**Background**

A toy brand that sells online wants a remote-controlled robot triceratops for children from three years. It is a gift at a low price, so cost matters greatly. Parcels get dropped, small children pick toys up by whatever sticks out, and each broken toy comes back as a return. We expect 100,000 a year.

**Goals**

- The toy travels over the floor while its legs, head and tail move. It also plays sounds and lights up.
- It travels at 0.1 to 0.25 m/s, on hard floors and short carpet.
- The child starts and stops it, but need not steer: it finds its own way off walls and furniture.
- The handset gives at least six commands and works across a 5 m room without being aimed.
- One set of household cells lasts 3 hours of play.

**Constraints**

- Toy: at most 380 mm long, 160 mm wide and 170 mm high, and under 600 g with cells.
- Handset, for small hands: at most 130 x 80 x 32 mm, aerial included.
- A child may hold or twist any moving limb while it runs, without damage to the toy.
- Gaps beside moving parts must not admit a 5 mm finger, unless they also admit 12 mm.
- A child may fall on the toy, so nothing that stands up may stab.
- Anything small enough to swallow stays on under a 90 N pull.
- Toy and handset survive falls of 0.85 m onto a hard floor.
- Cells are reached only with a tool, and the fastener can't get lost.
- EN 71 and EN 62115 apply, with the radio rules of the countries of sale.

# The design

**Rolling instead of walking**

The brief asks for travel and for moving legs, but not for legs that carry. I first check whether they could. A stiff leg about 72 mm long that swings 24° moves its foot 30 mm. Two sets of legs taking turns gain at best 60 mm a cycle, so 0.1 m/s needs 1.7 cycles a second, and the toy must also shift its weight at every step. I let it roll and swing the legs clear of the floor. The soles sit 8.4 mm up when level and never come nearer than about 6.8 mm.

For finding its way off a wall, two driven wheels with two motors would work, but they need a second gear train, a second motor bridge and a bump sensor. A turret does it with one motor. Two 20 mm wheels sit fast on one axle in a drum under the chest, and an upright shaft drives them through the turret's own axis. Two free rollers carry the rump 83 mm behind.

The shaft's reaction tries to turn the turret. For each newton of pull it is 1 N x 10 mm / 1.6 = 6.25 N mm. On a free floor, tyre grip holds the heading. If about half of the toy's 5 N lies on the turret, rubber grips with about 1.8 N. Against a wall the tyres slip at that pull, and 11 N mm then works against some 4 N mm of collar friction, so the turret swings until it finds a free way. The price is that no key can steer, which the brief accepts. No wire crosses the turret.

**One motor for everything**

A 130-size brushed motor gives 1 mN m at 7000 rpm. The first two stages, 8 into 32 and 10 into 32, serve both branches. The wheels add 12 into 24 and 10 into 16, 41 to 1 in all: 170 rpm on 20 mm wheels is 0.18 m/s. The legs add 10 into 30 and 10 into 32, 123 to 1, which gives 57 cycles a minute. With four meshes at 90%, the crank could have 80 N mm; I count on 60, since the wheels take their share.

The gears are acetal against PA6, on 2 mm steel pins and in plain bores. Speeds and loads are too low to pay for ball bearings.

A cross shaft carries a crank at each end with 4 mm of throw. Each crank pin works in a slot of a front leg, 19 mm below the shoulder, and a rod takes the swing on to the hind leg. The cranks are in phase, so all four soles come level together. Two eccentrics on the same shaft push sliders to the head (2 mm on a 15 mm arm, 7.6° each way) and the tail (3 mm on 11 mm, 15°).

**When a child holds on**

Each branch gets a toothed slip clutch. In the legs' clutch a 12 N spring presses 45° teeth at a mean radius of 4.6 mm. With friction of 0.2 that slips at 12 x 4.6 x 1.5 = 83 N mm. In mid stroke this is 21 N at the crank pin and at most 7 N at the sole. The wheels' clutch slips at about 17 N mm.

At the ends of the swing the clutch can't help, because the leg then pushes straight through the crank's axis. I take a 20 N push on a hind foot: 20 x 72 / 11 = 131 N in the rod, and about 106 N at the crank pin after the front leg's levers. The pin is 5 mm thick and loaded 2.8 mm from its root, so it sees 106 x 2.8 / 12.3 = 24 MPa, against a yield near 65 for acetal, which leaves room for the notch at the root. That is why the crank's disc runs in the trunk's wall and the pin is short.

Head and tail have no clutch of their own. Each slider carries its pin on a moulded bow of about 0.5 N/mm, so a hand can turn them with roughly 3 N in the linkage.

**Shells**

At this volume every plastic piece justifies a steel injection mould. A trunk split into top and bottom would put each leg pivot, roller post and crank bearing across the pull. I split it on the centre plane, so all of these lie along the pull. Six tapping screws enter from the right. The trunk is white ABS with 2.1 mm walls. The legs are pairs of 1.6 mm shells, and the tail a pair of 1.8 mm shells.

The head is pulled 35° forward of upright. Frill, horn seats and screw bosses then release together, and only eyes and nostrils need slides. Five black frill panels are one plate, caught between the face and the frill's back.

The horns are soft PVC, cored from the root, because they are what a child falls on. The crests are clear blue soft PVC for the same reason: their teeth stand up to 11 mm above the back, and in polycarbonate they would be hard. The one on the back carries light from LEDs under it. The tail's root is part of a ball centred on its pivot, so its gap to the rump's rim stays at about 3 to 4.5 mm at the pivot's height through the driven swing.

**Power, boards and wires**

The toy draws about 1.8 W on average, which is 0.4 A at 4.5 V or 1.2 Ah in three hours. AAA cells fall short at that rate. Three AA cells have some in hand, at about 70 g, and they lie low in the belly. Two more run the handset. Each door has a captive M3 screw in a brass insert. Two ribs between the toy's cells are there to keep its wider door from bowing out in a fall.

Infrared would have to be aimed, so the link is 433 MHz radio. The handset has eight keys on one silicone mat. The plugs on the main board differ in pitch or pole count, so leads can't be swapped. The eyes' leads pass through a plug in the chest, so the head can be fitted after the trunk is closed.

**Putting it together**

The turret is closed round axle and upright shaft, then laid with motor and gears in one gearbox half. After the gearbox is closed, sliders, cams and cranks go on from outside. Tray, gearbox, head carrier, tail and crest are laid in the right body half, which already has its legs. As the left half goes on, the left crank pin must find its slot in a leg that is free to swing, and a funnel leads it in. The eyes are plugged in and the head snaps on. For service, six screws open the trunk.

**Against the brief**

- Toy size: met, about 340 x 143 x 150 mm over tail, knee caps, horns and frill, within 380 x 160 x 170.
- Mass: about 515 g with cells by estimate; to be weighed.
- Speed: 0.18 m/s at the motor's rated load; to be tested on hard floors, since a lighter load lets it run faster. By its stall torque it passes 0.25 m/s below about 0.5 mN m, and the main board must then hold it back. Carpet is to be tested: the turret clears the floor by only 2.5 mm, the price of small wheels hidden in a low chest. If it drags, they must be larger.
- Finding its own way: to be tested, since it depends on tyre grip and collar friction.
- Legs, head, tail, sound and light: all provided.
- Commands: met, eight keys. Range over 5 m: to be tested.
- Three hours: 1.2 Ah should be within an alkaline AA cell; to be tested. Motor, sound and lamps together draw 0.7 A, or 2.1 Ah, so their share of the time must be settled.
- Handset: met, 118 x 70 x 28 mm, within 130 x 80 x 32.
- Held limbs: to be tested. With both clutches slipping the motor must give about 2 mN m, and I expect its stall at only about 2.3. That margin is thin; a resettable fuse stands behind it. At 3.9 V the stall is down to 2.3 x 3.9 / 4.5 = 2.0, so part-used cells can leave the motor standing under current. So the main board switches it off when it stalls, after a delay that is to be tested against normal starts.
- Finger gaps: missed at the tail and under the soles; the others are to be tested with probes. The tail's is about 4.5 mm at the ends of its wag, and a hand that turns the tail further can open it past 5 mm. Stops in the rump must end its turn before that, and the wag must be made smaller so that the driven tail, with its play, stays clear of them; their place, and the twist they have to bear, are to be worked out. The 7 to 8 mm under the soles admits 5 mm but not 12: unless the buyer, still to be asked, exempts the floor, they must rise.
- Falling on it: to be tested. Horns and crests are soft. The frill's top, as high as the horns, is hard ABS; if it fails, its rim must be rounder. A soft flange bends out of its slot more easily than a hard one, so the crests' hold in the slots is to be tested too.
- 90 N pull on horns, crests, eyes, caps, tail studs, claws, wheels, tyres, rollers and switch knob, and on the handset's aerial, keys and trims: to be tested.
- Falls of 0.85 m: to be tested on toy and handset, tail, legs and battery doors first.
- Cells behind a tool and a captive screw: met, as the 3 mm thread can't slip through the door's 2.5 mm hole.
- Standards and radio rules: to be tested.
- Price: not costed; to be worked out before moulds are ordered.

The model that follows doesn't yet have the tail's stops and smaller wag that I call for under finger gaps. They hold up its release, as does the open question of the gap under the soles.

design.py (build123d, millimetres) builds the pieces and their assembly, and ends with product, the parts list, where each made piece names the folder of its shop programs. Its other words: bodies: what moves as one, the first standing still; joins: how the copies of a body hold; joints: a tree, each at 0 in the pose drawn; stops: copies that meet at the end of a range; loops: pins that close a linkage; couples: gears, screws, belts and cables; rolls: how it runs on the floor; cables: drawn only; order: each copy with the way it comes from, and how far; show: about six seconds of the product at work; along: threaded on before the wire is fixed; beside: lies by the product; yearly: how many are made in a year; spec: the ratings, loads, sizes and flows of such a product; drives: what moves each axis. Part 1 of 4:

FILE: design.py
"""Remote-controlled robot triceratops: a bump-and-go floor toy with swinging legs, head and tail, and its handset."""

import math
from functools import cache

from build123d import *


# X is the animal's left, Y runs back from the beak, Z is up. Shells and gears are drawn with their pull along their own z.
SIDE = Plane.YZ  # frame of the pieces that are pulled sideways: x back, y up, z to the left
WALL = 1.8
DRAFT = 1.5
BOSS_DRAFT = 0.6
SHUT_OFF = 3  # lean of the edges on which the halves of a mould shut
CORNER = 0.8  # radius of the inside corners between walls
PLAY = 0.25  # between mouldings that move or are laid together

# Trunk: sections that fan from the foot of the column to the tail: outer seam point, inner seam point, half width,
# fullness on the outer and the inner side, and the share of the way from the inner point at which it is widest
COLUMN_Y, COLUMN_FOOT = 101, 11
TRUNK = [
    (79.7, -6, 122.3, -6, 21.3, 2, 2, 0.5),
    (79.5, 7, 122.5, 7, 21.5, 2, 2, 0.5),
    (79.3, 20, 122.7, 18, 21.7, 2, 2, 0.5),
    (78.7, 33, 123.2, 28, 22.3, 2, 2, 0.5),
    (75, 48, 125.5, 35, 26, 2, 2.1, 0.5),
    (69, 64, 129.5, 38.8, 30.5, 2.1, 2.4, 0.5),
    (69.6, 85.4, 134.5, 40.4, 34, 2.25, 2.7, 0.5),
    (82, 108, 140, 41, 36.5, 2.3, 3, 0.51),
    (101, 124, 146, 41, 38, 2.3, 3.2, 0.52),
    (125, 132, 153, 41, 39, 2.5, 3.2, 0.53),
    (150, 135, 163, 41, 39, 2.6, 3.2, 0.54),
    (175, 134, 177, 41, 39, 2.6, 3.2, 0.54),
    (199, 126, 194, 41.3, 37, 2.5, 3.2, 0.53),
    (220, 113, 212, 43, 32.5, 2.4, 2.9, 0.52),
    (236, 101, 227, 46, 27.4, 2.3, 2.5, 0.5),
    (249, 92.6, 240, 49, 23.4, 2.3, 2.3, 0.5),
]
TRUNK_WALL, SADDLE_STEP = 2.1, 0.6
LAP, LAP_DEPTH = 1.1, 1  # the left half's lip lies in a rebate of the right half, this far under the skin
RUMP_END = [(230, 36), (244.6, 112)]
SADDLE = [(92, 150), (96, 122), (104, 107), (121, 124), (134, 107), (150, 129), (163, 112), (179, 126), (200, 121), (213, 112), (236, 150)]
BODY_SCREWS = [(87, 31, 17), (84.5, 54, 20), (112, 115, 24), (160, 114, 31), (205, 110, 22), (213, 52.3, 18)]  # Y, Z, and X of the skin there
LAP_RUNS = [(60, 90, 13, 68), (110, 130, 13, 34), (84, 94.5, 109, 125), (210, 229, 38, 49.5)]  # chest, column, neck and belly: Y and Z from and to
VENTS = [(220.3, 79), (220.3, 73.5), (219.8, 68), (217.8, 63), (223.5, 76.2), (223.3, 70.7), (221.3, 65.4)]
VENT_W = 1.25  # at their inner ends; they open to 1.9 at the skin

# Crests: Y and Z of each tooth's tip, its height over the back, its length and its lean
CREST_WALL, FLUTE = 1.45, 0.07  # the flutes' ridges stand out by this share
BACK_TEETH = [(128, 142.5, 10, 19, -6), (143, 145, 10.5, 19.5, -3), (158, 146, 11, 19.5, 0), (172.5, 145, 10.7, 19, 3), (186, 141, 10, 18, 8),
              (198.5, 135.5, 9.3, 17, 12), (210, 127.5, 8, 15, 12), (219.5, 119.5, 6.6, 13, 10), (228, 112, 5.6, 11, 8)]
BACK_CREST = dict(teeth=BACK_TEETH, flutes=14, half=5.8, slot=7.3, span=(117.5, 234), sunk=3.8, ribs=(134, 178, 221), ledge=0)
TAIL_TEETH = [(251, 97.5, 5.5, 11, 0), (260, 95.3, 5, 11, 0), (269, 93.6, 4.5, 11, 0), (278, 92.4, 3.8, 11, -2), (286.5, 91.6, 3, 10, -4), (294.5, 91.6, 2.4, 10, -6)]
TAIL_CREST = dict(teeth=TAIL_TEETH, flutes=0, half=3.1, slot=4.4, span=(244.4, 301.4), sunk=4.2, ribs=(257, 288), ledge=6.5)
CREST_LIP, CREST_FLANGE = 1.3, 1.4

# Legs: pivots, and the arches that stand round them (centre, radius, X of the crown, height at which it runs out)
SHOULDER, HIP = (113, 79), (185, 80)
PAD_X, LEG_X, LEG_SEAM = 36, 36.7, 49
ARCHES = [((113.5, 75), 22.5, 41, 70), ((182, 76.5), 30, 45, 66)]
ARCH_LIP, ARCH_ROOT = 2.6, 17
PIVOT_D, BUSH_X = 6, 29.5

# Struts for the rear rollers
ROLLER_Y, ROLLER_D, ROLLER_X, ROLLER_W = 184, 18, 25.2, 5
STRUT = [(172, 5), (196, 5), (198, 62), (170, 62)]
BAY_X, STRUT_X = 24.3, 33
POST_D = 5  # of the posts that rollers, rods and sliders run on

# Legs in side view. Thigh: its outline, then rings (distance from the seam, how much it has shrunk) and its crown (Y, Z, X, radius).
# Screws: Y, Z, depth of the pilot hole. Barrels: Y, Z, radius, inner X, outer X. Blocks: outline, corner radius, inner X, outer X, edge radius.
LEGS = dict(
    front=dict(
        pivot=SHOULDER, thigh=[(92.6, 71), (95.8, 84.4), (102.8, 92.6), (113, 95.5), (126, 91), (134, 79), (134, 65), (126, 53.5), (113, 47.8), (100, 48.5), (93.6, 57.5)],
        outward=[(0, 0), (6, 0.65), (12, 2.4), (17, 5.6), (21, 10)], inward=[(0, 0), (5, 0.4), (10, 1.4), (14, 2.9)], crown=(108, 65, 66.5, 85),
        knee=(110, 44, 9, 39.5, 66.8), ankle=(119, 25, 11, 38, 67.3), heel=(129.5, 16, 4.8, 40, 65), toe=(98, 52.3), screws=[(102, 72, 14.3), (117, 17.2, 18), (110, 44, 14.1)],
        blocks=[([(106, 40), (101.4, 15.5), (124, 15.5), (129, 27), (137, 47), (131, 63), (108, 58)], 4, 42.5, 62.5, 2.6),
                ([(98, 9), (126.5, 9), (126.5, 24), (106, 24), (98, 19.5)], 1.5, 37.4, 67.8, 0.8),
                ([(111.5, 8.4), (128, 8.4), (127.3, 27), (106.5, 25)], 1.5, 36.8, 68.6, 0.8),
                ([(102.3, 17), (114, 17), (114, 42), (105, 42)], 1.5, 46, 58.5, 0.8),
                ([(98, 12), (108, 12), (108, 24.6), (98, 23.4)], 1.5, 43.8, 60.8, 0.8)]),
    hind=dict(
        pivot=HIP, thigh=[(155, 62), (157.5, 78), (164.5, 93), (175, 102), (188, 103.5), (200, 97.5), (206, 85), (203.5, 71), (193, 60), (177, 52), (162, 50)],
        outward=[(0, 0), (7, 0.8), (13, 2.3), (18, 4.8), (23, 9)], inward=[(0, 0), (5, 0.4), (10, 1.4), (14, 2.9)], crown=(171, 70, 69.5, 72),
        knee=(169, 52, 9.5, 38.5, 69.6), ankle=(194, 31, 11, 38, 68.2), heel=(203, 19, 4.8, 40, 66), toe=(175, 52.6), screws=[(171, 70, 19), (192.5, 17.2, 18.8), (169, 52, 16.9)],
        blocks=[([(169, 59.5), (180, 40), (181.3, 25), (198.5, 28), (202.5, 50), (195, 70)], 6, 41.5, 63.5, 3),
                ([(175, 9), (199.5, 9), (199.5, 23), (183, 23), (175, 19.5)], 1.5, 37.4, 68.6, 0.8),
                ([(187, 8.4), (201, 8.4), (202, 32), (184.5, 30)], 1.5, 36.8, 69.4, 0.8),
                ([(178, 16), (197, 16), (197, 33.5), (178, 33.5)], 1.5, 39.3, 67, 2.6),
                ([(175, 12), (185, 12), (185, 24.6), (175, 23.4)], 1.5, 44.1, 61.1, 0.8)]))
LEG_WALL, LEG_MEET = 1.6, 7  # the screws' bosses end this far outside the seam
CAP_D, CAP_STEM, ANKLE_DISC = 12, 3, 14
THIGH_VENTS = [(168.6, 86.6), (165.4, 80.8), (162.8, 75)]
THIGH_PLATE, PLATE_STEP = [(163, 58), (166, 68.5), (171, 77.5), (176.5, 86.5), (179, 94), (174, 102), (174, 110), (212, 110), (212, 72), (193, 72), (181, 68), (173.5, 57)], 0.8
TOES = [(-11.2, 12, 8), (-3.8, 14, 11), (3.8, 14, 11), (11.2, 12, 8)]  # X from the middle of the foot, length, height
TOE_W, TOE_WALL, CLAW_Z, TONGUE = 7, 1.3, 11.2, 1.8
CLAW_NECK, CLAW_REACH = (8, 5.8), 20.5  # half width and height of the webbed neck, and how far the tongue runs back under the foot's screw

# Tail: sections as for the trunk, and the studs and segment lines on its flanks
TAIL = [
    (231, 92.5, 226, 52.5, 15.6, 2.2, 2.2, 0.5),
    (246, 92.3, 242, 50.5, 19, 2.2, 2.2, 0.5),
    (263, 89.8, 262, 52, 18.6, 2.2, 2.2, 0.52),
    (283, 88.4, 286, 57.5, 15.3, 2.2, 2.1, 0.54),
    (302, 90, 308, 66.5, 11.8, 2.1, 2, 0.54),
    (318, 93.3, 325, 77.5, 8.4, 2, 2, 0.52),
    (330, 97, 335.5, 87, 5.4, 2, 2, 0.5),
    (336.5, 98, 339.8, 92.5, 3.2, 2, 2, 0.5),
    (339.6, 97.4, 340.6, 95.7, 1, 2, 2, 0.5),
]
TAIL_ROOT = [((233.5, 96), (228.7, 58)), ((228.3, 55.5), (234.8, 50))]  # the cuts that end it inside the rump
TAIL_BALL = (73, 23.8)  # Z and radius of the root, which keeps the gap to the rump's rim too narrow for a finger through the driven swing; the stops that must keep a hand from opening it further are still missing
STUDS = [(262, 73, 18.7, 12), (283, 75, 15.4, 10), (301, 79, 12.3, 8)]  # Y, Z, X of the seat, diameter
TAIL_LINES = [[(272, 96), (274, 75), (268, 48)], [(291, 96), (294, 78), (291, 54)], [(308, 98), (311, 82), (311, 62)]]
TAIL_SCREWS = [(246, 79, 18.4), (319, 85.5, 8.5)]
TAIL_PINS, TAIL_MEET = [(246, 63), (280, 64)], 2.9  # dowels; they and the screws' bosses reach this far past the seam, into sockets

# Head: its mouldings are pulled forward and up. Skull: Y, then (X, Z) from the middle of the top down to the jaw line
HEAD_TILT = 35
HEAD = Plane((0, 60, 100), x_dir=(1, 0, 0), z_dir=(0, -math.sin(math.radians(HEAD_TILT)), math.cos(math.radians(HEAD_TILT))))
SKULL = [
    (-4, [(0, 93), (5, 92.6), (9, 91.6), (12, 89.8), (13.3, 87), (13.8, 83), (14.2, 72), (14.6, 58)]),
    (5, [(0, 96.4), (5.5, 96), (10, 94.8), (13.8, 92.8), (15.5, 89), (16.2, 84), (16.6, 72), (17, 58)]),
    (14, [(0, 99), (6, 98.8), (11, 97.8), (15.6, 95.6), (17.8, 91), (18.6, 84), (19, 72), (19.4, 58)]),
    (22, [(0, 103.5), (6.5, 103.8), (12, 102.6), (16, 98), (19.6, 92.5), (21, 85), (21.4, 72), (21.8, 58)]),
    (29, [(0, 109.6), (7.5, 111.6), (15, 110.4), (17.2, 102.5), (20.7, 95), (23, 86), (23.5, 72), (23.9, 58)]),
    (37, [(0, 114), (8, 116), (16.8, 114.8), (19, 106), (21.8, 97), (24.8, 87), (25.3, 72), (25.7, 58)]),
    (46, [(0, 116), (8, 116.8), (16.6, 115.4), (20, 107.5), (22.7, 98), (25.8, 87), (26.4, 72), (26.8, 58)]),
    (56, [(0, 117), (8, 116.8), (16, 115), (20.8, 108), (23.4, 98), (26.2, 87), (27, 72), (27.5, 58)]),
    (70, [(0, 118), (8, 117.4), (15.8, 114.8), (21.3, 108.5), (24, 98), (26.8, 87), (27.7, 72), (28.3, 58)]),
    (88, [(0, 119), (8, 118.2), (15.8, 115.5), (21.8, 109.5), (24.8, 98), (27.6, 87), (28.5, 72), (29.2, 58)]),
]
SNOUT = [((0, 1, 85), (0, -1, 0.03)), ((5.5, 1, 85), (0.66, -0.75, 0.03)), ((0, 1, 85), (0, -1, -0.25)), ((5.5, 1, 85), (0.66, -0.72, -0.32))]  # facets: a point and the way it faces
MOUTH = [(-10, 70), (7, 70), (9, 76.5), (15, 80.5), (22, 78), (30, 79.5), (35, 79), (43, 75), (51, 75.5), (55, 80), (100, 84)]
LIP = [(-10, 86), (13, 85.5), (19, 88), (24, 93), (30, 89), (39, 86), (49, 88), (53, 99), (100, 99)]
LIP_STEP = 0.5
HORN_LEAN, HORN_SPLAY = 18, 18
HORNS = dict(  # seat; rings (y, z, radius) from the root to the tip; spigot's diameter; core's diameter, depth and lean
    brow=dict(seat=(14.3, 58, 118.8), rings=[(0, 0, 5.9), (0.7, 8, 5.2), (0.7, 16, 4.4), (-0.3, 23.5, 3.5), (-2, 29.5, 2.5), (-3.1, 32.4, 1.6), (-3.5, 33.3, 0.5)], spigot=8.8, core=(4.4, 24, 0)),
    nose=dict(seat=(0, 12.8, 99.6), rings=[(0, 0, 5.1), (-0.9, 5, 4.3), (-2.3, 9.5, 3.3), (-3.4, 12.4, 2.3), (-4, 13.8, 1.4), (-4.3, 14.4, 0.5)], spigot=7.8, core=(4, 10, 17)))
EYE, EYE_CORNERS = [(25.8, 102), (32, 107.6), (40, 111), (46.6, 110), (44.6, 103.2), (36.5, 100)], [0.9, 14, 12, 1.6, 8, 12]
EYE_AT, EYE_WALL = (18.4, 37.5, 105.3), 2.2
EYELID, EYELID_STEP = [(24.6, 101.4), (30.5, 109), (39.5, 113.4), (49.4, 112.4), (47.6, 104), (37, 103)], 0.8
NOSTRIL = [(12, 93), (19, 94.5), (19.5, 89.5), (13, 88.5)]

# Frill, in the head's frame: heights over the X stations, for rows of y
FRILL_X = [0, 15, 30, 45, 72]
FRILL = [(-34, [-10, -14, -24, -35, -50]), (-10, [1, -3, -14, -26, -39.5]), (10, [7, 2, -7, -17.5, -27.5]),
         (30, [12, 8, 1, -7, -15]), (50, [15, 12, 8, 4, -2]), (76, [18, 16, 14, 12, 8])]
FRILL_EDGE = [(6, 64.4), (15.5, 63.4), (23.5, 61), (28, 57), (30, 51.5), (44, 50.5), (51, 39), (55, 28), (49, 22), (55.5, 15), (53.5, -7.5), (44, -5), (35, -6.5), (22, -20)]
PANELS = [
    [(-8, 21.5), (8, 21.5), (15.5, 36), (20.5, 50.5), (13.5, 54.6), (5, 56.3), (-5, 56.3), (-13.5, 54.6), (-20.5, 50.5), (-15.5, 36)],
    [(15, 20.4), (22, 33), (33.5, 44), (41, 39), (46, 31), (46, 23.5), (35, 18), (23, 14.8)],
    [(20, 2), (33, 11.8), (44.5, 18.5), (47, 10), (47.3, 0.3), (35, 1.2)],
]
FRILL_SKIN, FRILL_RIM, FRILL_BACK, PANEL_SUNK, FRILL_BEVEL = 2.2, 4.4, 6.5, 0.9, 1.6  # depths along the pull
WING_BEVEL = (10, -28.8)  # y and z of a point on it
FRILL_SCREW, NECK_SCREW, JAW_SCREW = (25.5, 44.5, -2.5), (9.2, -1.5, -5), (8.5, -30, 4)  # x, y, and z where the bosses meet
SOCKET, SOCKET_Z, CARRIER_T, BARB = 5, (-6, 3), 3, 0.8  # the carrier snaps into this socket behind the frill: half its length, its ends
EYE_LEAD, EYE_LEAD_Z, EYE_GRIP_Y = (0, 10.5), 106, 89  # the eyes' leads pass the frill here, and plug into a socket that a rib holds in the chest
NECK_SOCKET, NECK_PLUG = (6.4, 5, 9.4), (4.4, 3, 8)  # width, height, length
AERIAL_CLIPS, CLIP_X = [(178, 115.6), (221, 103.3)], 11  # slots in two of the crest's ribs take the aerial wire
JAW = [(2, 8, 75.5), (14, 12.7, 71.5), (28, 18.4, 68.8), (45, 23, 66.8), (62, 24.3, 65), (78, 24.6, 64)]  # Y, half width, Z of the keel
JAW_RIM, CHIN, JAW_END = 81.5, (13.8, 79), 72

# Gear train, in side view. Crown stages are module 0.5 and spur stages module 0.6
CROWN_M, SPUR_M, SHIFT, BACKLASH = 0.5, 0.6, 0.35, 0.1
MOTOR_PINION, FIRST_CROWN, PINION, SECOND_WHEEL, THIRD_WHEEL, LEG_WHEEL = 8, 32, 10, 32, 30, 32
WHEEL_PINION, SHAFT_CROWN, AXLE_CROWN, PINION_LENGTH = 12, 24, 16, 4.5
THROW, LEVER = 4, 19
CRANK = (SHOULDER[0], SHOULDER[1] - LEVER)
THIRD = (CRANK[0], CRANK[1] + SPUR_M * (PINION + LEG_WHEEL) / 2)
SECOND = (THIRD[0] - SPUR_M * (PINION + THIRD_WHEEL) / 2, THIRD[1])  # over the middle of the column
FIRST = (SECOND[0], SECOND[1] + SPUR_M * (PINION + SECOND_WHEEL) / 2)
PIN_D, RUNNING, TIGHT = 2, 2.1, 1.92  # a pin, and the bores that run and are pressed on it
PIN_END, PINS = 21.6, (30, 20, 20)  # where the three pins end on the left, and their lengths
SECOND_X, THIRD_X, LEG_WHEEL_X, FACE = 8.5, 11.5, 15.2, 2.5  # where each wheel's teeth begin, and their width
SQUARE, JOURNAL, CRANK_PIN, CRANK_DISC = 3, 6.4, 5, 15
CRANK_X, CRANK_BORE, ROD_X, ROD_T = 23.1, 9, 31, 2.4  # a crank's hub begins at CRANK_X, and the shaft goes this deep into it
ROD_STUDS = dict(front=(16, -27, -20, 5), hind=(11, 100, -5, 24))  # from the leg's pivot: distance, angle, and the ends of its swing
STUD_FOOT = 7.2
# The two cranks are in phase: the front legs reach forward together while the hind legs kick back, and all four soles come level at once
CRANK_TURN = 30  # past the top, toward the tail, when all soles are level: front legs swing 19.5 forward and 5 back, hind legs 5 forward and 24 back
CRANK_PIN_AT = (CRANK[0] + THROW * math.sin(math.radians(CRANK_TURN)), CRANK[1] + THROW * math.cos(math.radians(CRANK_TURN)))
SLOT_LEAN = math.degrees(math.atan2(CRANK_PIN_AT[0] - SHOULDER[0], SHOULDER[1] - CRANK_PIN_AT[1]))
MOTOR_Y = FIRST[0] + 16  # front face of the 130 motor: 20 across, 15 over its flats, 25 long, shaft 2

# Gearbox
CASE = [(88.4, 98), (88.4, 62), (92, 56), (92, 25), (110, 25), (110, 44), (126, 47), (126, 70.5), (147, 70.5), (147, 98)]
CASE_WALL, CASE_SHALLOW, CASE_DEEP, EAR_X = 1.6, 9.4, 22.8, 2.5
CASE_TOWER = [*CASE[:2], (91.4, 57), (103, 45.5), (118, 45.5), CASE[6], (126, 78.5), (114.5, 98)]  # what stands up round the spur gears
CASE_SCREWS = [(95, 101.2), (128, 101.2), (136, 67.3), (88.8, 44)]
CASE_PEGS = [(106, 101.2), (143, 101.2), (113.4, 36)]
COLLAR_Z, NECK_D = (25, 37), 10

# Sliders that work the head and the tail
GUIDES, SLIDER_T, RAIL_H, FORK_PIN, TINE_D = [(107, 80), (139, 80)], 2.3, 1.5, 3.2, 2
NECK_Y, NECK_RIBS, HEAD_FORK_Z, HEAD_ARM, HEAD_THROW, HEAD_CAM = 83, (66, 97), 80.3, 15, 2, 5.5
TAIL_Y, TAIL_RIBS, TAIL_FORK_Z, TAIL_ARM, TAIL_THROW, TAIL_CAM, TAIL_PHASE = 224, (49.6, 96), 90, 11.05, 3, 6.5, 50
TAIL_STROKE = -TAIL_THROW * math.sin(math.radians(TAIL_PHASE))
TAIL_SWING = math.degrees(math.atan(-TAIL_STROKE / TAIL_ARM))
SPINDLE_D, RIB = 4, 1.8
# Each slider carries its pin on a bow spring of 0.5 N/mm: a hand turns head or tail against the trunk with 3 N at the pin and 1.1% of strain
HEAD_BOW, TAIL_BOW = dict(span=12, foot=43.5, width=3.8), dict(span=10, foot=59, width=2.6)

# Turret: both wheels are fast on the axle, so that their grip holds its heading until the toy is blocked and they slip
TURRET_D, TURRET_Z, WHEEL_D, WHEEL_X, WHEEL_W, TYRE, TYRE_GRIP = 37.4, (2.5, 23), 20, 8.8, 6, 2, 0.3
TURRET_SCREW = (12.6, 16.3)
TURRET_MEET = 1.2  # each half's boss reaches this far into the other's socket
SHAFT_Z, SHAFT_COLLAR_Z, BRACKET_Z = (12.9, 69.8), 53, (61.9, 63.45)
AXLE_D, AXLE_SHOULDER, CROWN_JOURNAL, DOG_SLEEVE = 2.5, WHEEL_X - 0.4, 4.4, 3.6

# Battery bays, for IEC R6 (AA) cells
CELL_D, CELL_LENGTH, CELL_PITCH, CONTACT_T, SPRING_FITTED = 14.3, 50.3, 14.7, 0.5, 4.2
BAY_LENGTH, BAY_DEPTH, BAY_WALL, DOOR_T = CELL_LENGTH + SPRING_FITTED + 2 * CONTACT_T, 16.6, 1.5, 1.6
CELL_Z, TAB_W, TAB_BEND, TAB_FOLD = 9.2, 3, 0.4, 2.2  # a contact's tab: width, inner radius, and the length that lies on the roof
TRAY_AT, TRAY_ENDS, TRAY_LUG = (0, 137.5, 41), (-9.6, 68.5), (-3, 54, 10)  # the tray's origin is the front of its bay, at the door's outside
LUG_TIP = 27
TRAY_POINT = 1.25  # its ends follow the leaning edges of the opening in the belly
DOOR_SCREW, DOOR_SLIDE = (8, BAY_LENGTH + 6), 2.3
DOOR_TONGUE = {2: 8, 3: 14}  # a door's width at its screw, by the number of cells that lie on it
DOOR_RIB = (1, 4.5, 0.4, 0.8)  # thickness, height, root radius and the gap to the bay's ends
DOOR_BOSS, WAIST_END, THREAD_END, NUT_Z = 3.2, 6.4, 9.6, 6.8  # along the captive M3 screw, from the door's outside
SWITCH_AT, SWITCH_HOLES, SWITCH_PITCH, SWITCH_TRAVEL, KNOB = (-10.5, 64, 6.4), 19, 4.7, 2.4, 3.9  # a miniature slide switch, body 12.7 x 6.6
BOARD_AT, BOARD_SIZE, BOARD_T, BOARD_HOLES = (0, 29, 24.6), (34, 46), 1.6, [(-13, -19), (13, 19)]
MAIN_PLUGS = dict(supply=(-3, 19.2), speaker=(5, 19.2), motor=(13.2, -13), eyes=(13.2, -5.4), crest=(13.2, 3.2), aerial=(-15, -10.6))
PLUG_PITCH = dict(supply=2.5, speaker=1.25, motor=2, eyes=1.5, crest=2, aerial=0)  # JST EH, Molex PicoBlade, JST PH, JST ZH, JST PH with three poles: no lead fits another's socket
CREST_PLUG, HANDSET_PADS = (0, 26.4), dict(supply=(19.6, -15.4), aerial=(20.3, 9.2))
STRIP_Z, STRIP_HALF, STRIP_T = 120, 7, 1.2
FOIL, FOIL_T = (139, 173, 120, 129), 0.1  # the touch pad under the saddle: Y and Z from and to
SPEAKER, SPEAKER_D, SPEAKER_X = (208.5, 74), 29, 24.2
SPEAKER_SCREWS = [(SPEAKER[0] + dy, SPEAKER[1] + dz) for dy, dz in ((-3.1, 17.3), (-14.4, -10.1))]

# Handset, face up: x across, y toward the aerial, the seam at z = 0
HANDSET = [(0, 0), (15, -1.8), (27, -7.5), (33.3, -17), (33.5, -28), (30, -39), (27.6, -51), (27.3, -65), (26.8, -80), (24.5, -92), (15, -97), (0, -97.6)]
HANDSET_FRONT, HANDSET_BACK, HANDSET_WALL = 9, 17.4, 1.8
KEYS_Y, KEY_D, KEY_RING, KEY_GAP, KEY_COUNT = -26, 16, (12.4, 22.4), 3, 7
HANDSET_BOARD_Z, HANDSET_BOARD_T, MAT_T = 2.6, 1.2, 1
HANDSET_SCREWS = [(-25.4, -23), (25.4, -23), (-19.3, -74), (19.3, -74)]
HANDSET_BAY_Y, AERIAL_X, TRIM_Y, PALM = -25, -18.5, -56, (-76, 33)
SIDE_GRIP = (30.2, -23, 4.6, 14)  # a rib on the seam at each shoulder: middle, and half its width and length
PILL_D, PILL_T, PILL_Z, PILL_PROUD = 4, 0.5, 0.6, 0.15
HELIX_D, HELIX_SPAN = 3.2, (-7, 15)  # the 433 MHz spring aerial in the rubber stub
HANDSET_AT = Location((-8, 16, HANDSET_BACK), (0, 0, 38))

# Tapping screws: thread, pilot hole, clearance hole, counterbore, boss
SCREW, SMALL_SCREW = (2.6, 2.05, 2.9, 5.5, 5.2), (2.2, 1.75, 2.5, 4.7, 4.4)
FLOOR = 1.6  # under a screw's head


# ---------------------------------------------------------------- shapes that many pieces share

def refined(points, closed=False):
    """The points of a curve, with one more between each two: on the cubic through its neighbours, eased where they are unevenly spaced."""
    count, out = len(points), []
    near = lambda k: points[k % count] if closed or 0 <= k < count else points[0] * 2 - points[1] if k < 0 else points[-1] * 2 - points[-2]
    for k in range(count - (not closed)):
        a, b, c, d = (near(k + i) for i in (-1, 0, 1, 2))
        ab, bc, cd = (max((q - p).length, 0.01) for p, q in ((a, b), (b, c), (c, d)))
        leave, arrive = ((b - a) * (bc / ab) + (c - b) * (ab / bc)) / (ab + bc), ((c - b) * (cd / bc) + (d - c) * (bc / cd)) / (bc + cd)
        out += [b, (b + c) / 2 + (leave - arrive) * (bc / 8)]
    return out if closed else out + points[-1:]


def skin(sections, inset=0.0, closed=False):
    """A smooth solid through sections of points, its surface moved in by inset. An open section is shut by a straight line."""
    sections = [list(row) for row in zip(*(refined(list(line)) for line in zip(*sections)))]
    count, wires = len(sections[0]), []
    steps = [math.sqrt(sum((row[(j + 1) % count] - row[j]).length for row in sections)) for j in range(count - (not closed))]
    knots = [sum(steps[:j]) for j in range(len(steps) + 1)]
    for i, row in enumerate(sections):
        before, after = sections[max(i - 1, 0)], sections[min(i + 1, len(sections) - 1)]
        middle = sum(row, Vector()) / count
        axis = sum(((a - middle).cross(b - middle) for a, b in zip(row, row[1:] + row[:1])), Vector()).normalized()
        points = []
        for j, point in enumerate(row):
            if closed or 0 < j < count - 1:
                a, b = point - row[j - 1], row[(j + 1) % count] - point
                inward = axis.cross(a * (b.length / a.length) + b * (a.length / b.length)).normalized()
            else:
                inward = (row[count - 1 - j] - point).normalized()
            along = after[j] - before[j]
            points.append(point + inward * inset * min(math.hypot(1, along.dot(inward) / along.dot(axis)), 2.5))
        if closed:
            way = (points[1] - points[-1]) / (steps[0] + steps[-1])
            wires.append(Wire([Edge.make_spline(points + points[:1], [way, way], parameters=knots, scale=False)]))
        else:
            wires.append(Wire([Edge.make_spline(points, parameters=knots), Edge.make_line(points[-1], points[0])]))
    return Solid.make_loft(wires)


def arch_points(ay, az, by, bz, width, n_outer, n_inner, widest):
    """Half a section in the side frame, from the inner seam point over the flank to the outer one; it starts 1 beyond the seam, with draft."""
    a, b, points = Vector(ay, az), Vector(by, bz), []
    middle, sunk = b + (a - b) * widest, min(1, width / 8)
    for end, power, turns in ((b, n_inner, range(0, 7)), (a, n_outer, range(7, -1, -1))):
        for k in turns:
            c, s = math.cos(k * math.pi / 14), math.sin(k * math.pi / 14)
            reach = (c**power + s**power) ** (-1 / power)
            lean = 1 - math.tan(math.radians(DRAFT)) * s * reach
            points.append(middle + (end - middle) * c * reach * lean + Vector(0, 0, (width + sunk) * s * reach - sunk))
    return points


def winding(points):
    return math.copysign(1, sum(a[0] * b[1] - a[1] * b[0] for a, b in zip(points, points[1:] + points[:1])))


def inset_points(points, by):
    """The corners of a polygon whose sides are moved in."""
    turn = winding(points)
    corners, out = [Vector(*p[:2]) for p in points], []
    for a, b, c in zip(corners[-1:] + corners, corners, corners[1:] + corners[:1]):
        m, n = (Vector(0, 0, turn).cross(d.normalized()) for d in (b - a, c - b))
        out.append(tuple(b + (m + n) * (by / (1 + m.dot(n))))[:2])
    return out


def outline(points, radius=0.0, inset=0.0):
    """A polygon with round corners, facing up; a radius (one for all, or a list) is less where the sides are too short for it."""
    way = int(winding(points))
    corners, radii = [Vector(*p) for p in inset_points(points, inset)][::way], radius[::way] if isinstance(radius, list) else [radius] * len(points)
    if not radius:
        return Face(Wire.make_polygon(corners))
    arcs = []
    for a, b, c, r in zip(corners[-1:] + corners, corners, corners[1:] + corners[:1], radii):
        u, v = (a - b).normalized(), (c - b).normalized()
        run = min(r / math.tan(math.radians(u.get_angle(v)) / 2), 0.46 * (a - b).length, 0.46 * (c - b).length)
        arcs.append(Edge.make_tangent_arc(b + u * run, -u, b + v * run))
    return Face(Wire([e for a, b in zip(arcs, arcs[1:] + arcs[:1]) for e in (a, Edge.make_line(a @ 1, b @ 0))]))


def prism(face, z0, z1):
    """A face of the xy plane drawn straight from z0 to z1."""
    return Solid.extrude(face.moved(Location((0, 0, z0))), (0, 0, z1 - z0))


def pad(face, z0, z1, draft=DRAFT, edge=0.0):
    """A face of the xy plane drawn from z0 to z1, narrowing by its draft, with a radius round its far edge."""
    solid = Solid.extrude_taper(face, (0, 0, abs(z1 - z0)), draft)
    if edge:
        solid = solid.fillet(edge, solid.faces().sort_by(Axis.Z)[-1].edges())
    return (solid if z1 > z0 else solid.mirror(Plane.XY)).moved(Location((0, 0, z0)))


def eased(solid, radius=CORNER):
    """A room whose flat roof meets its walls in a radius."""
    return solid.fillet(radius, solid.faces().sort_by(Axis.Z)[-1].edges())


def brick(x0, x1, y0, y1, z0, z1):
    return Solid.make_box(abs(x1 - x0), abs(y1 - y0), abs(z1 - z0), Plane((min(x0, x1), min(y0, y1), min(z0, z1))))


def oblong(x0, x1, y0, y1, radius=0.0):
    return outline([(x0, y0), (x1, y0), (x1, y1), (x0, y1)], radius)


def disc(at, d):
    return Face(Wire.make_circle(d / 2, Plane((*at[:2], 0))))


def peg(at, d, z0, z1, draft=BOSS_DRAFT):
    """A round post or hole that is d across at z0 and narrows toward z1; with a negative draft it widens."""
    place, height = Plane((*tuple(at)[:2], z0), x_dir=(0.6, 0.8, 0), z_dir=(0, 0, z1 - z0)), abs(z1 - z0)
    if not draft:
        return Solid.make_cylinder(d / 2, height, place)
    return Solid.make_cone(d / 2, d / 2 - height * math.tan(math.radians(draft)), height, place)


def turned(profile, at=(0, 0)):
    """A solid of revolution about an upright axis, from (radius, z) corners."""
    return Solid.revolve(Face(Wire.make_polygon([(r, 0, z) for r, z in profile])), 360, Axis.Z).moved(Location((*at[:2], 0)))


def beyond(point, way, size=400):
    """All that lies on one side of a plane."""
    place = Plane(point, z_dir=way)
    return Solid.make_box(2 * size, 2 * size, size, Plane(place.from_local_coords((-size, -size, 0)), place.x_dir, place.z_dir))


def above(z):
    return beyond((0, 0, z), (0, 0, 1))


def below(z):
    return beyond((0, 0, z), (0, 0, -1))


def both_sides(half):
    """The whole of an outline that is given for x >= 0."""
    return half + [(-p[0], *p[1:]) for p in half[::-1] if p[0]]


def slot(a, b, width):
    """A round-ended slot between two centres."""
    a, b = Vector(*a), Vector(*b)
    u = (b - a).normalized() * (width / 2)
    v = Vector(-u.Y, u.X)
    return Face(Wire([Edge.make_line(a - v, b - v), Edge.make_three_point_arc(b - v, b + u, b + v), Edge.make_line(b + v, a + v), Edge.make_three_point_arc(a + v, a - u, a - v)]))


def band(points, radius, width):
    """A strip along a path with round corners."""
    with BuildSketch() as strip:
        with BuildLine():
            FilletPolyline(points, radius=radius)
        trace(line_width=width)
    return strip.sketch


def lead_in(at, d, z, way, depth=0.4):
    """The chamfer at the mouth z of a bore of d, which runs on up (way 1) or down (-1)."""
    return peg(at, d + 2 * depth, z, z + way * (depth + 0.1), 45)


def polar(radius, angle, centre=(0, 0)):
    return centre[0] + radius * math.cos(math.radians(angle)), centre[1] + radius * math.sin(math.radians(angle))


def ball(centre, radius):
    """A sphere whose seam lies underneath."""
    return Solid.make_sphere(radius, Plane(centre, x_dir=(0, 0, -1), z_dir=(0, 1, 0)))


def upright(d, x, y0, y1, z=0.0):
    """A cylinder that stands upright in the side frame."""
    return Solid.make_cylinder(d / 2, y1 - y0, Plane((x, y0, z), x_dir=(1, 0, 0), z_dir=(0, 1, 0)))


def boss(at, tip, root, screw=SCREW):
    """The boss that a screw cuts into, from its tip to its root in the wall."""
    return peg(at, screw[4], tip, root, -BOSS_DRAFT)


def pilot(at, tip, floor, screw=SCREW):
    return peg(at, screw[1] + 0.08, tip, floor)


def well(at, meet, top, screw=SCREW):
    """The sunk tube in which a screw's head lies; a rim takes the tip of the other half's boss."""
    return peg(at, screw[3] + 2.4, meet - 1.2, top, -BOSS_DRAFT)


def well_bore(at, meet, top, screw=SCREW, play=0.3):
    return [peg(at, screw[3], meet + FLOOR, top, -BOSS_DRAFT), peg(at, screw[2], meet, meet + FLOOR, 0), peg(at, screw[4] + play, meet, meet - 1.3, -5)]


def inside(features, form):
    """Bosses and ribs, cut off where they run into the wall; form is the wall's middle."""
    outside = above(-0.5).cut(form)
    return [piece for feature in features for piece in feature.cut(outside).solids()]


def tooth_angle(module, count, shift, radius):
    """Half the angle that a 20 degree involute tooth takes up at a radius."""
    base, involute = module * count / 2 * math.cos(math.radians(20)), lambda a: math.tan(a) - a
    pitch = (math.pi / 2 + 2 * shift * math.tan(math.radians(20)) - BACKLASH / module / 2) / count
    return math.degrees(pitch + involute(math.radians(20)) - involute(math.acos(min(base / radius, 1))))


def gear(module, count):
    """The outline of a spur gear with a tooth on +x; pinions are shifted out, and wheels in."""
    shift, pitch = SHIFT if count < 17 else -SHIFT, module * count / 2
    root, tip = pitch + module * (shift - 1.2), pitch + module * (shift + (1 if count > 16 else 0.9 if module == SPUR_M else 0.75))
    start, edges = max(root, pitch * math.cos(math.radians(20))), []
    for k in range(count):
        at = lambda r, side, k=k: polar(r, 360 * k / count + side * tooth_angle(module, count, shift, r))
        flank = [start, (start + tip) / 2, tip]
        edges += [Edge.make_three_point_arc(*(at(r, side) for r in flank)) for side in (-1, 1)]
        edges += [Edge.make_line(at(tip, -1), at(tip, 1)), Edge.make_line(at(root, 1), at(root, -1, k + 1))]
        edges += [Edge.make_line(at(root, side), at(start, side)) for side in (-1, 1) if start > root]
    face = Face(Wire(edges))
    return face if face.normal_at().Z > 0 else -face


CROWN_ROOT, CROWN_TIP = -CROWN_M * (1 + SHIFT), CROWN_M * (0.8 - SHIFT)


def crown_radii(count):
    return CROWN_M * count / 2 - 0.1, CROWN_M * count / 2 + 1.1


def crown_teeth(count, pinion):
    """Face teeth, one on +x, about their pitch plane z = 0; their flanks lean more toward the rim, as the pinion asks."""
    ends = []
    for radius in crown_radii(count):
        rolling = radius * pinion / count
        slope = max(math.tan(math.acos(min(CROWN_M * pinion / 2 * math.cos(math.radians(20)) / rolling, 1))), 0.3)
        half = math.pi * radius / count - rolling * math.radians(tooth_angle(CROWN_M, pinion, SHIFT, rolling)) - 0.7 * BACKLASH
        width = lambda z: half - (z - CROWN_M * pinion / 2 + rolling) * slope
        top = min(CROWN_TIP, (width(0) - 0.11) / slope)
        foot = min(width(CROWN_ROOT - 0.1), math.pi * radius / count - 0.12)
        ends.append(Wire.make_polygon([(radius, -foot, CROWN_ROOT - 0.1), (radius, foot, CROWN_ROOT - 0.1), (radius, width(top), top), (radius, -width(top), top)]))
    tooth = Solid.make_loft(ends, ruled=True)
    return [tooth.rotate(Axis.Z, 360 * k / count) for k in range(count)]


def meshing(turn, count, mate, toward):
    """How a gear of mate teeth must be turned to mesh with one of count teeth that stands turned so; toward: the way from that one to it."""
    return toward + 180 + 180 / mate - (turn - toward) * count / mate


# ---------------------------------------------------------------- outer forms; with an inset they give the room inside

@cache
def trunk_loft(inset=0.0):
    return skin([arch_points(*row) for row in TRUNK], inset).cut(brick(60, 140, -9, COLUMN_FOOT - 3 - inset, -2, 30))


def arch(centre, radius, crown, run_out, inset):
    """The raised rim round a leg, which sinks into the flank toward the belly."""
    lean = (crown - PAD_X) / (centre[1] + radius - run_out)
    cone = peg(centre, 2 * (radius + ARCH_LIP + 0.45 * (crown - ARCH_ROOT) - 1.1 * inset), ARCH_ROOT, crown + 2, 24)
    return cone.cut(beyond((centre[0], run_out, PAD_X - inset), (0, -lean, 1))).cut(beyond((centre[0], run_out - 2 + inset, PAD_X - inset / 2), (0, -2, 1)))


@cache
def trunk_form(inset=0.0):
    """Left half of the trunk, with the arches and flat seats for the legs, and the roller's strut."""
    with BuildPart() as form:
        add(trunk_loft(inset))
        for centre, radius, crown, run_out in ARCHES:
            add(arch(centre, radius, crown, run_out, inset))
        add(peg((CRANK[0], CRANK[1] + 3), 2 * (21 - 1.1 * inset), ARCH_ROOT + 1, PAD_X - inset, 24))  # room for the crank
        for centre, radius, crown, run_out in ARCHES:
            add(peg(centre, 2 * (radius + inset), PAD_X - inset, PAD_X + 20, -3), mode=Mode.SUBTRACT)
        add(pad(outline(STRUT, 5 - inset, inset), BAY_X - (2 if inset else 0), STRUT_X - inset, 2, 2.6 - inset))
    return form.part


def thigh(which, way, inset=0.0):
    leg = LEGS[which]
    middle = sum((Vector(*p) for p in leg["thigh"]), Vector()) / len(leg["thigh"])
    rings = [[p + (middle - p).normalized() * shrink + Vector(0, 0, z - 1) for p in map(Vector, leg["thigh"])] for z, shrink in leg["outward" if way > 0 else "inward"]]
    x, y, crown, radius = leg["crown"]
    dome = lambda raised: ball((x, y, crown - LEG_SEAM - radius), radius - inset + raised)
    top = dome(0).fuse(dome(PLATE_STEP) & prism(outline(THIGH_PLATE, 12), 0, 30)) if which == "hind" and not inset else dome(0)
    form = skin(rings, inset, closed=True) & (top if way > 0 else below(LEG_SEAM - LEG_X - inset))
    return eased(form.solid()) if inset == LEG_WALL else form


@cache
def leg_form(which, way, inset=0.0):
    """The outer (way 1) or inner (way -1) half of a left leg, from its seam at z = 0 upward, in the side view's x and y."""
    leg = LEGS[which]
    reach = lambda inner, outer: (outer - LEG_SEAM if way > 0 else LEG_SEAM - inner) - inset
    corner = CORNER * (inset == LEG_WALL)
    with BuildPart() as form:
        add(thigh(which, way, inset))
        for points, radius, inner, outer, edge in leg["blocks"]:
            add(pad(outline(points, max(radius - inset, 1.2), inset), -1, reach(inner, outer), 1, edge - inset if inset + 0.3 < edge < radius - 0.5 else corner if inset else 0.8))
        for x, y, radius, inner, outer in (leg["knee"], leg["ankle"]):
            add(pad(disc((x, y), 2 * (radius - inset)), -1, reach(inner, outer), 1, corner if inset else 1.4))
        x, y, _, inner, outer = leg["ankle"]
        face, r = reach(inner, outer), ANKLE_DISC / 2 - inset
        hub = turned([(0, face - 1), (r, face - 1), (r - 0.3, face + 1.7), (r - 2.4, face + 1.9), (r - 2.8, face + 2.4), (0, face + 2.6)], (x, y + 0.5))
        add(hub.fillet(corner, hub.edges().filter_by(GeomType.CIRCLE).sort_by(SortBy.RADIUS)[-2:-1]) if corner else hub)
        if not inset:  # four ribs cross the ankle's ring, and the knee has a disc round its screw
            add([pad(slot(*(polar(far, 45 + 90 * k, (x, y + 0.5)) for far in (4.3, 6.1)), 1), face + 1, face + 2.35, 5) for k in range(4)])
            add([peg(leg["knee"], CAP_D, reach(*leg["knee"][3:]) - 0.3, reach(*leg["knee"][3:]) + 0.7, 20)] * (way < 0))
        x, y, radius, inner, outer = leg["heel"]
        add(pad(slot((x - 6, y), (x, y), 2 * (radius - inset)), -1, reach(inner, outer), 1, corner if inset else 1.4))
    return form.part


@cache
def tail_loft(inset=0.0):
    return skin([arch_points(*row) for row in (TAIL if inset < 0.5 else TAIL[:-1] if inset < 1 else TAIL[:-2])], inset)


@cache
def tail_form(inset=0.0):
    return tail_loft(inset).fuse(ball((TAIL_Y, TAIL_BALL[0], -0.6), TAIL_BALL[1] + 0.6 - inset))


def on_head(shape):
    """From the product's frame into the head's."""
    return shape.moved(HEAD.location.inverse())


def across_head(points, radius=0.0, x0=-80, x1=80):
    """An outline of the side view drawn across the head."""
    return on_head(prism(outline(points, radius), x0, x1).moved(SIDE.location))


@cache
def skull(inset=0.0):
    """Snout, brows and cheeks."""
    with BuildPart() as form:
        add(skin([[Vector(x, y, z) for x, z in both_sides(half[::-1])] for y, half in SKULL], inset))
        for point, way in SNOUT:
            for side in {1, -1 if point[0] else 1}:
                facing = Vector(side * way[0], *way[1:]).normalized()
                add(beyond(Vector(side * point[0], *point[1:]) - facing * inset, facing), mode=Mode.SUBTRACT)
    return on_head(form.part)


@cache
def under_frill(depth=0.0):
    """All that lies behind the frill's face, from a depth along the pull."""
    wires = []
    for y, heights in FRILL:
        points = [Vector(x, y, z - depth) for x, z in both_sides(list(zip(FRILL_X, heights))[::-1])]
        floor = [Vector(p.X, y, -70) for p in (points[-1], points[0])]
        wires.append(Wire([Edge.make_spline(points, parameters=[-p.X for p in points]), *Wire.make_polygon([points[-1], *floor, points[0]], close=False).edges()]))
    return Solid.make_loft(wires)


def horn_place(which, side=1):
    """Where a horn stands in the head's frame: its spigot lies along the pull, and the brow horns are turned outward about it."""
    x, y, z = HORNS[which]["seat"]
    return Location(HEAD.to_local_coords(Vector(side * x, y, z))) * Rot(0, 0, -side * HORN_SPLAY if x else 0) * Rot(HORN_LEAN - HEAD_TILT, 0, 0)


ALL_HORNS = [("brow", 1), ("brow", -1), ("nose", 1)]


def spigot(which, play, z0, z1):
    """A horn's spigot, with the flat that keys it, in the horn's frame."""
    d = HORNS[which]["spigot"] + 2 * play
    return peg((0, 0), d + 0.06, z1, z0).cut(beyond((0, d / 2 - 0.5, 0), (0, 1, -0.012))).rotate(Axis.X, HEAD_TILT - HORN_LEAN)


def eye_outline(inset=0.0):
    """The eye in side view, about its middle."""
    return outline([(y - EYE_AT[1], z - EYE_AT[2]) for y, z in EYE], [r - inset for r in EYE_CORNERS], inset)


def side_cores(side):
    """Eye window and nostril of one side, in the head's frame."""
    eye = prism(eye_outline(-0.05), side * 11, side * 90).moved(SIDE.location * Location((*EYE_AT[1:], 0)))
    return [on_head(eye), across_head(NOSTRIL, 1, side * 5, side * 90).cut(skull(LIP_STEP + 0.4))]


@cache
def jaw_form(inset=0.0):
    rows = [[Vector(x, y, z) for x, z in both_sides([(w + 3.2, 90), (w, JAW_RIM), (0.92 * w - 1.6, (JAW_RIM + keel) / 2), (0.48 * w, keel + 0.14 * (JAW_RIM - keel)), (0, keel)])] for y, w, keel in JAW]
    chin = Vector(0, -1, -0.9).normalized()
    return on_head(skin(rows, inset).cut(beyond(Vector(0, *CHIN) - chin * inset, chin)))


def ridge(rows, span, top, bottom):
    """The band in side view between two depths under the line of a back."""
    line = Edge.make_spline([row[:2] for row in rows])
    spots = [(line @ (k / 400), (line % (k / 400)).X) for k in range(160 * (rows is TRUNK), 401)]
    upper, lower = [], []
    for k in range(11):
        x = span[0] + (span[1] - span[0]) * k / 10
        (a, slope), (b, _) = min(zip(spots, spots[1:]), key=lambda two: abs(two[0][0].X - x))
        for points, depth in ((upper, top), (lower, bottom)):
            points.append(a + (b - a) * ((x - a.X) / (b.X - a.X)) - Vector(0, depth / slope))
    return Face(Wire([Edge.make_spline(lower), Edge.make_line(lower[-1], upper[-1]), Edge.make_spline(upper[::-1]), Edge.make_line(upper[0], lower[0])]))


def crest_slot(rows, crest):
    """Above the back it narrows like a roof, where the halves of the mould shut."""
    first, last = crest["span"]
    ends = [ridge(rows, (first - 4, last + 4), z * math.tan(math.radians(SHUT_OFF + 1)) - 4, 5.5).outer_wire().moved(Pos(0, 0, z)) for z in (-2, crest["slot"])]
    return Solid.make_loft(ends, ruled=True) & pad(oblong(first - 0.26, last + 0.26, 60, 160), -3, 12, SHUT_OFF)


def crest_seat(rows, crest):
    """What the ribs leave free for a crest's teeth and flange."""
    first, last = crest["span"]
    return [prism(ridge(rows, (first + 2, last - 2), -3, crest["sunk"]), -2, crest["slot"] - 0.1),
            prism(ridge(rows, (first - 1.6, last + 1.6), crest["sunk"] - 0.15, crest["sunk"] + CREST_FLANGE + 0.15), -2, crest["slot"] + CREST_LIP + 0.2)]


def crest_tooth(y, z, height, length, lean, half, inset=0.0, flutes=0):
    """A pointed dome that is length long and 2 x half wide where it leaves the back; its flutes run up to the tip."""
    rings = []
    for depth in (0.25, 1, 2.5, 5, 9, 14, 21):
        grown = math.sqrt(min(depth, height + 0.6 * (depth - height)) / height)
        if flutes:
            waves = [(math.pi * k / flutes, grown * (1 + FLUTE * min(grown, 1) * (k % 2))) for k in range(2 * flutes)]
            rings.append(Wire([Edge.make_spline([Vector(-half * r * math.sin(a), length / 2 * r * math.cos(a), -depth) for a, r in waves], periodic=True)]))
        elif depth > 1.7 * inset:
            rings.append(Wire([Edge.make_ellipse(length / 2 * grown - inset, half * grown - inset, Plane((0, 0, -depth), x_dir=(0, 1, 0)))]))
    return Solid.make_loft(rings).moved(Location((0, y, z), (-lean, 0, 0)))


def across(face, half):
    """A face of the side view drawn to both sides, in the product's frame."""
    return prism(face, -half, half).moved(SIDE.location)


def panels(inset=0.0):
    return [outline(points, 4 - inset, inset) for points in PANELS + [[(-x, y) for x, y in points] for points in PANELS[1:]]]


@cache
def case_form(depth, inset=0.0):
    """A half of the gearbox; the deep one steps down over the motor and the turret's collar."""
    edge = CORNER + CASE_WALL - inset
    with BuildPart() as form:
        add(pad(outline(CASE, 3 - inset, inset), 0, CASE_SHALLOW - inset, 1, edge))
        if depth > CASE_SHALLOW:
            add(pad(outline(CASE_TOWER, 3 - inset, inset), 0, depth - inset, 1, edge))
    return form.part


@cache
def turret_form(inset=0.0):
    """Half of the turret's drum, with the pocket for a wheel."""
    with BuildPart() as form:
        add(pad(oblong(-25, 25, TURRET_Z[0] + inset, TURRET_Z[1] - inset), 0, 20, 1))
        add(upright(TURRET_D - 2 * inset, 0, 0, 30), mode=Mode.INTERSECT)
        if inset == CASE_WALL:
            fillet(form.edges().filter_by(GeomType.ELLIPSE), CORNER)
        add(pad(disc((0, WHEEL_D / 2), WHEEL_D + 2 + 2 * inset), 25, WHEEL_X - 0.6 - inset, 1, CORNER + inset), mode=Mode.SUBTRACT)
    return form.part


@cache
def handset_form(depth, inset=0.0):
    """A shell of the handset, from the seam upward."""
    middle, points = Vector(0, -48), [Vector(*p) for p in both_sides(HANDSET)]
    rings = [[p + (middle - p).normalized() * shrink + Vector(0, 0, z) for p in points] for z, shrink in ((-depth / 2, -0.35), (0, 0), (0.4 * depth, 0.55), (0.75 * depth, 1.6), (depth, 3.2), (1.2 * depth, 5.2))]
    return skin(rings, inset, closed=True).cut(above(depth - inset))


# ---------------------------------------------------------------- trunk

def end_cut(a, b, reach=30):
    """All that lies to the right of the line from a to b on the seam; its face leans for draft."""
    along = (Vector(*b) - Vector(*a)).normalized()
    a, b = Vector(*a) - along * (reach - 30), Vector(*b) + along * (reach - 30)
    corners = [tuple(p)[:2] for p in (a, b, *(q + Vector(along.Y, -along.X) * reach for q in (b, a)))]
    return pad(outline(corners, 0, -45 * math.tan(math.radians(SHUT_OFF))), 45, -2, SHUT_OFF)


def trunk_ends():
    return [end_cut((60, COLUMN_FOOT), (140, COLUMN_FOOT)), end_cut(*RUMP_END)]


def neck_notch(y0, y1):
    width, height, _ = NECK_SOCKET
    return pad(oblong(y0, y1, EYE_LEAD_Z - height / 2 - 0.4, EYE_LEAD_Z + height / 2 + 0.4), -2, width / 2 + 0.15, SHUT_OFF)

def trunk_notches():
    """Openings on the seam: for the crest, the neck, the eyes' socket, the battery tray and the roller."""
    return [crest_slot(TRUNK, BACK_CREST), pad(oblong(60, 79.7, 82.9, 96.1), -2, 7, SHUT_OFF), neck_notch(70, 87),
            pad(oblong(TRAY_AT[1] + TRAY_ENDS[0] - TRAY_POINT - 0.45, TRAY_AT[1] + TRAY_ENDS[1] + TRAY_POINT + 0.45, -15, 57), -2, BAY_X, SHUT_OFF),
            pad(oblong(ROLLER_Y - 9.9, ROLLER_Y + 9.9, -15, 9.4), 20, STRUT_X - TRUNK_WALL - 0.2, SHUT_OFF)]


def body_meet(skin_x):
    """How far left of the seam a body screw's boss ends."""
    return max(skin_x - 14, 1.5)


def trunk_ribs():
    """What both halves have inside, each running out into the wall."""
    lug_y, lug_z = [TRAY_AT[1] + y for y in TRAY_LUG[:2]], TRAY_AT[2] + TRAY_LUG[2]
    ribs = [peg(at, PIVOT_D + 3.6, BUSH_X, 40, -1) for at in (SHOULDER, HIP)]
    ribs += [peg(at, 5.6, EAR_X + 0.1, 50, -BOSS_DRAFT) for at in CASE_PEGS]
    ribs += [fin(60, NECK_Y + 4.9, z, z + RIB, 0) for z in NECK_RIBS]
    ribs += [fin(TAIL_Y - 4.5, TAIL_Y + 4, z, z + RIB, 0) for z in TAIL_RIBS]
    ribs += [fin(*lug_y, z, z + 1.4, BAY_X + 0.4) for z in (lug_z - 1.55, lug_z + BAY_WALL + 0.15)]
    ribs += [fin(x - 0.7, x + 0.7, STRIP_Z - 6.5 if x < 200 else 101, 140, 4) for x in BACK_CREST["ribs"]]
    ribs += [fin(EYE_GRIP_Y, EYE_GRIP_Y + 1.3, EYE_LEAD_Z - 4.6, 125, 0)]
    return ribs + [peg((ROLLER_Y, ROLLER_D / 2), POST_D - 0.1, ROLLER_X - 0.3, 33, -BOSS_DRAFT), peg((ROLLER_Y, ROLLER_D / 2), POST_D + 1.2, ROLLER_X + ROLLER_W + 0.2, 33, -1)]


def fin(x0, x1, y0, y1, tip, root=45):
    """A rib that has these sizes at its tip and thickens toward its root."""
    grown = abs(root - tip) * math.tan(math.radians(BOSS_DRAFT))
    return pad(oblong(x0 - grown, x1 + grown, y0 - grown, y1 + grown), root, tip, BOSS_DRAFT)


def rod_stud(which, swing=0):
    """Where the rod's stud stands when its leg has swung back so far."""
    return polar(ROD_STUDS[which][0], ROD_STUDS[which][1] + swing, LEGS[which]["pivot"])


ROD_LENGTH = math.dist(rod_stud("front"), rod_stud("hind"))
ROD_TURN = math.degrees(math.asin((rod_stud("hind")[1] - rod_stud("front")[1]) / ROD_LENGTH))


def trunk_half(extras):
    """A half of the trunk, drawn as the left one, with its own bosses."""
    with BuildPart() as half:
        add(trunk_form())
        add(prism(outline(SADDLE, 2.5), -5, 60).cut(trunk_loft(SADDLE_STEP)), mode=Mode.SUBTRACT)
        add([below(0), *trunk_ends()], mode=Mode.SUBTRACT)
        add(trunk_form(TRUNK_WALL), mode=Mode.SUBTRACT)
        add(trunk_notches(), mode=Mode.SUBTRACT)
        add(inside(trunk_ribs() + extras, trunk_form(TRUNK_WALL / 2)))
        add(pad(disc((ROLLER_Y, ROLLER_D / 2 + 1), 7.5), STRUT_X - 0.3, STRUT_X + 0.7, 15))
        # seats
        add(crest_seat(TRUNK, BACK_CREST), mode=Mode.SUBTRACT)
        add([brick(x - 2, x + 2, STRIP_Z - 0.1, STRIP_Z + STRIP_T + 0.1, 0, STRIP_HALF + 0.15) for x in BACK_CREST["ribs"][:2]], mode=Mode.SUBTRACT)
        add([upright(SPINDLE_D + PLAY, x, z - 0.5, z + RIB + 0.5) for x, ribs in ((NECK_Y, NECK_RIBS), (TAIL_Y, TAIL_RIBS)) for z in ribs], mode=Mode.SUBTRACT)
        add(neck_notch(EYE_GRIP_Y - 1, EYE_GRIP_Y + 2.3), mode=Mode.SUBTRACT)
        add([peg(at, 3.2, EAR_X, 30 if at[1] > 50 else 12, 0.5) for at in CASE_PEGS], mode=Mode.SUBTRACT)
        add(pilot((ROLLER_Y, ROLLER_D / 2), ROLLER_X - 0.3, STRUT_X - 1.4), mode=Mode.SUBTRACT)
        # behind the legs: pivots, and the bearing of the crank's disc, and the ways for the rod's studs
        add([peg(at, PIVOT_D + PLAY, PAD_X, BUSH_X - 1) for at in (SHOULDER, HIP)], mode=Mode.SUBTRACT)
        add([peg(CRANK, CRANK_DISC + 0.4, 30, 40, 0), peg(CRANK, CRANK_DISC + 2.4, PAD_X - TRUNK_WALL - 0.6, PAD_X - TRUNK_WALL + 0.5, 45)], mode=Mode.SUBTRACT)
        add([prism(slot(*(rod_stud(which, swing) for swing in ROD_STUDS[which][2:]), STUD_FOOT + 1.4), 30, 40) for which in LEGS], mode=Mode.SUBTRACT)
    return half.part


def lap(outer, inner, z0, z1, short=0.0):
    """A strip along the seam between two depths under the skin; it stops short of the openings and the saddle."""
    seam = lambda inset: trunk_loft(inset).cut(below(0)).faces().sort_by(Axis.Z)[0]
    strip = prism(seam(outer), z0, z1).cut(prism(seam(inner), z0 - 1, z1 + 1))
    return [piece for x0, x1, y0, y1 in LAP_RUNS for piece in (strip & brick(x0 + short, x1 - short, y0 + short, y1 - short, -5, 5)).solids()]


def vents():
    """Slots that narrow inward, so that their pins shut on the core at a slant."""
    return [pad(slot((x - 1, y), (x + 1, y), VENT_W), SPEAKER_X + 2.5, 45, -SHUT_OFF) for x, y in VENTS]


@cache
def left_body_blank():
    """The left half before its vents are opened."""
    ring = peg(SPEAKER, SPEAKER_D + 3.2, SPEAKER_X, 45, -BOSS_DRAFT).cut(peg(SPEAKER, SPEAKER_D + 0.3, SPEAKER_X, SPEAKER_X + 2.1, 0), peg(SPEAKER, SPEAKER_D - 1, SPEAKER_X, 46))
    with BuildPart() as body:
        add(trunk_half([ring, *(boss(at, SPEAKER_X, 45) for at in SPEAKER_SCREWS), *(boss(at, body_meet(at[2]), 45) for at in BODY_SCREWS)]))
        add([pilot(at, body_meet(at[2]), at[2] - 3) for at in BODY_SCREWS], mode=Mode.SUBTRACT)
        add([pilot(at, SPEAKER_X, SPEAKER_X + 7) for at in SPEAKER_SCREWS], mode=Mode.SUBTRACT)
        add(lap(LAP + 0.08, TRUNK_WALL - 0.02, -LAP_DEPTH, 0, 0.4))
    return body.part


def make_left_body():
    with BuildPart() as body:
        add(left_body_blank())
        add(vents(), mode=Mode.SUBTRACT)
    return body.part


def make_right_body():
    with BuildPart() as body:
        guide = fin(TAIL_Y - 20, TAIL_Y - 18.6, GUIDES[0][1] - 5, GUIDES[0][1] + 5, TAIL_ARM + SLIDER_T / 2 + RAIL_H + 0.5)  # keeps the tail slider in its fork
        add(trunk_half([guide, *(well(at, -body_meet(at[2]), 45) for at in BODY_SCREWS)]))
        add([cut for at in BODY_SCREWS for cut in well_bore(at, -body_meet(at[2]), 45)], mode=Mode.SUBTRACT)
        add([pad(oblong(x - 2, x + 2, y - 0.55, y + 0.55), 3, CLIP_X + 0.6, BOSS_DRAFT) for x, y in AERIAL_CLIPS], mode=Mode.SUBTRACT)
        add(lap(LAP, TRUNK_WALL + 0.4, -1, LAP_DEPTH + 0.2), mode=Mode.SUBTRACT)
        mirror(about=Plane.XY, mode=Mode.REPLACE)
    return body.part


def flange_span(sizes):
    return sizes["span"][0] - CREST_LIP, sizes["span"][1] + CREST_LIP


def crest(rows, sizes):
    """A row of hollow teeth on a flange that lies under the seam."""
    span, sunk = flange_span(sizes), sizes["sunk"]
    with BuildPart() as part:
        for tooth in sizes["teeth"]:
            add(crest_tooth(*tooth, sizes["half"], flutes=sizes["flutes"]))
        add(across(ridge(rows, (span[0] + 0.2, span[1] - 0.2), -20, sunk + 0.5), 12), mode=Mode.INTERSECT)
        add(across(ridge(rows, span, sunk, sunk + CREST_FLANGE), sizes["slot"] + CREST_LIP))
        if sizes["ledge"]:  # a low end that fills the slot
            end, half = sizes["span"][1], sizes["slot"] - PLAY
            add(across(ridge(rows, (end - sizes["ledge"], end), 0.1, sunk + 0.5), half) & pad(oblong(-half, half, end - 2 * sizes["ledge"], end - 0.05), 83, 95, 1))
        for tooth in sizes["teeth"]:
            add(crest_tooth(*tooth, sizes["half"], CREST_WALL), mode=Mode.SUBTRACT)
    return part.part


def make_back_crest():
    return crest(TRUNK, BACK_CREST)


def make_roller():
    with BuildPart() as roller:
        r, w, bore = ROLLER_D / 2, ROLLER_W / 2, POST_D / 2 + 0.13
        half = [(bore, w), (bore + 1.4, w), (bore + 1.5, 0.8), (r - 1.9, 0.8), (r - 1.8, w), (r - 0.6, w), (r - 0.05, w - 0.6)]
        add(turned([*half, (r, 0), *((x, -z) for x, z in half[::-1])]))
    return roller.part
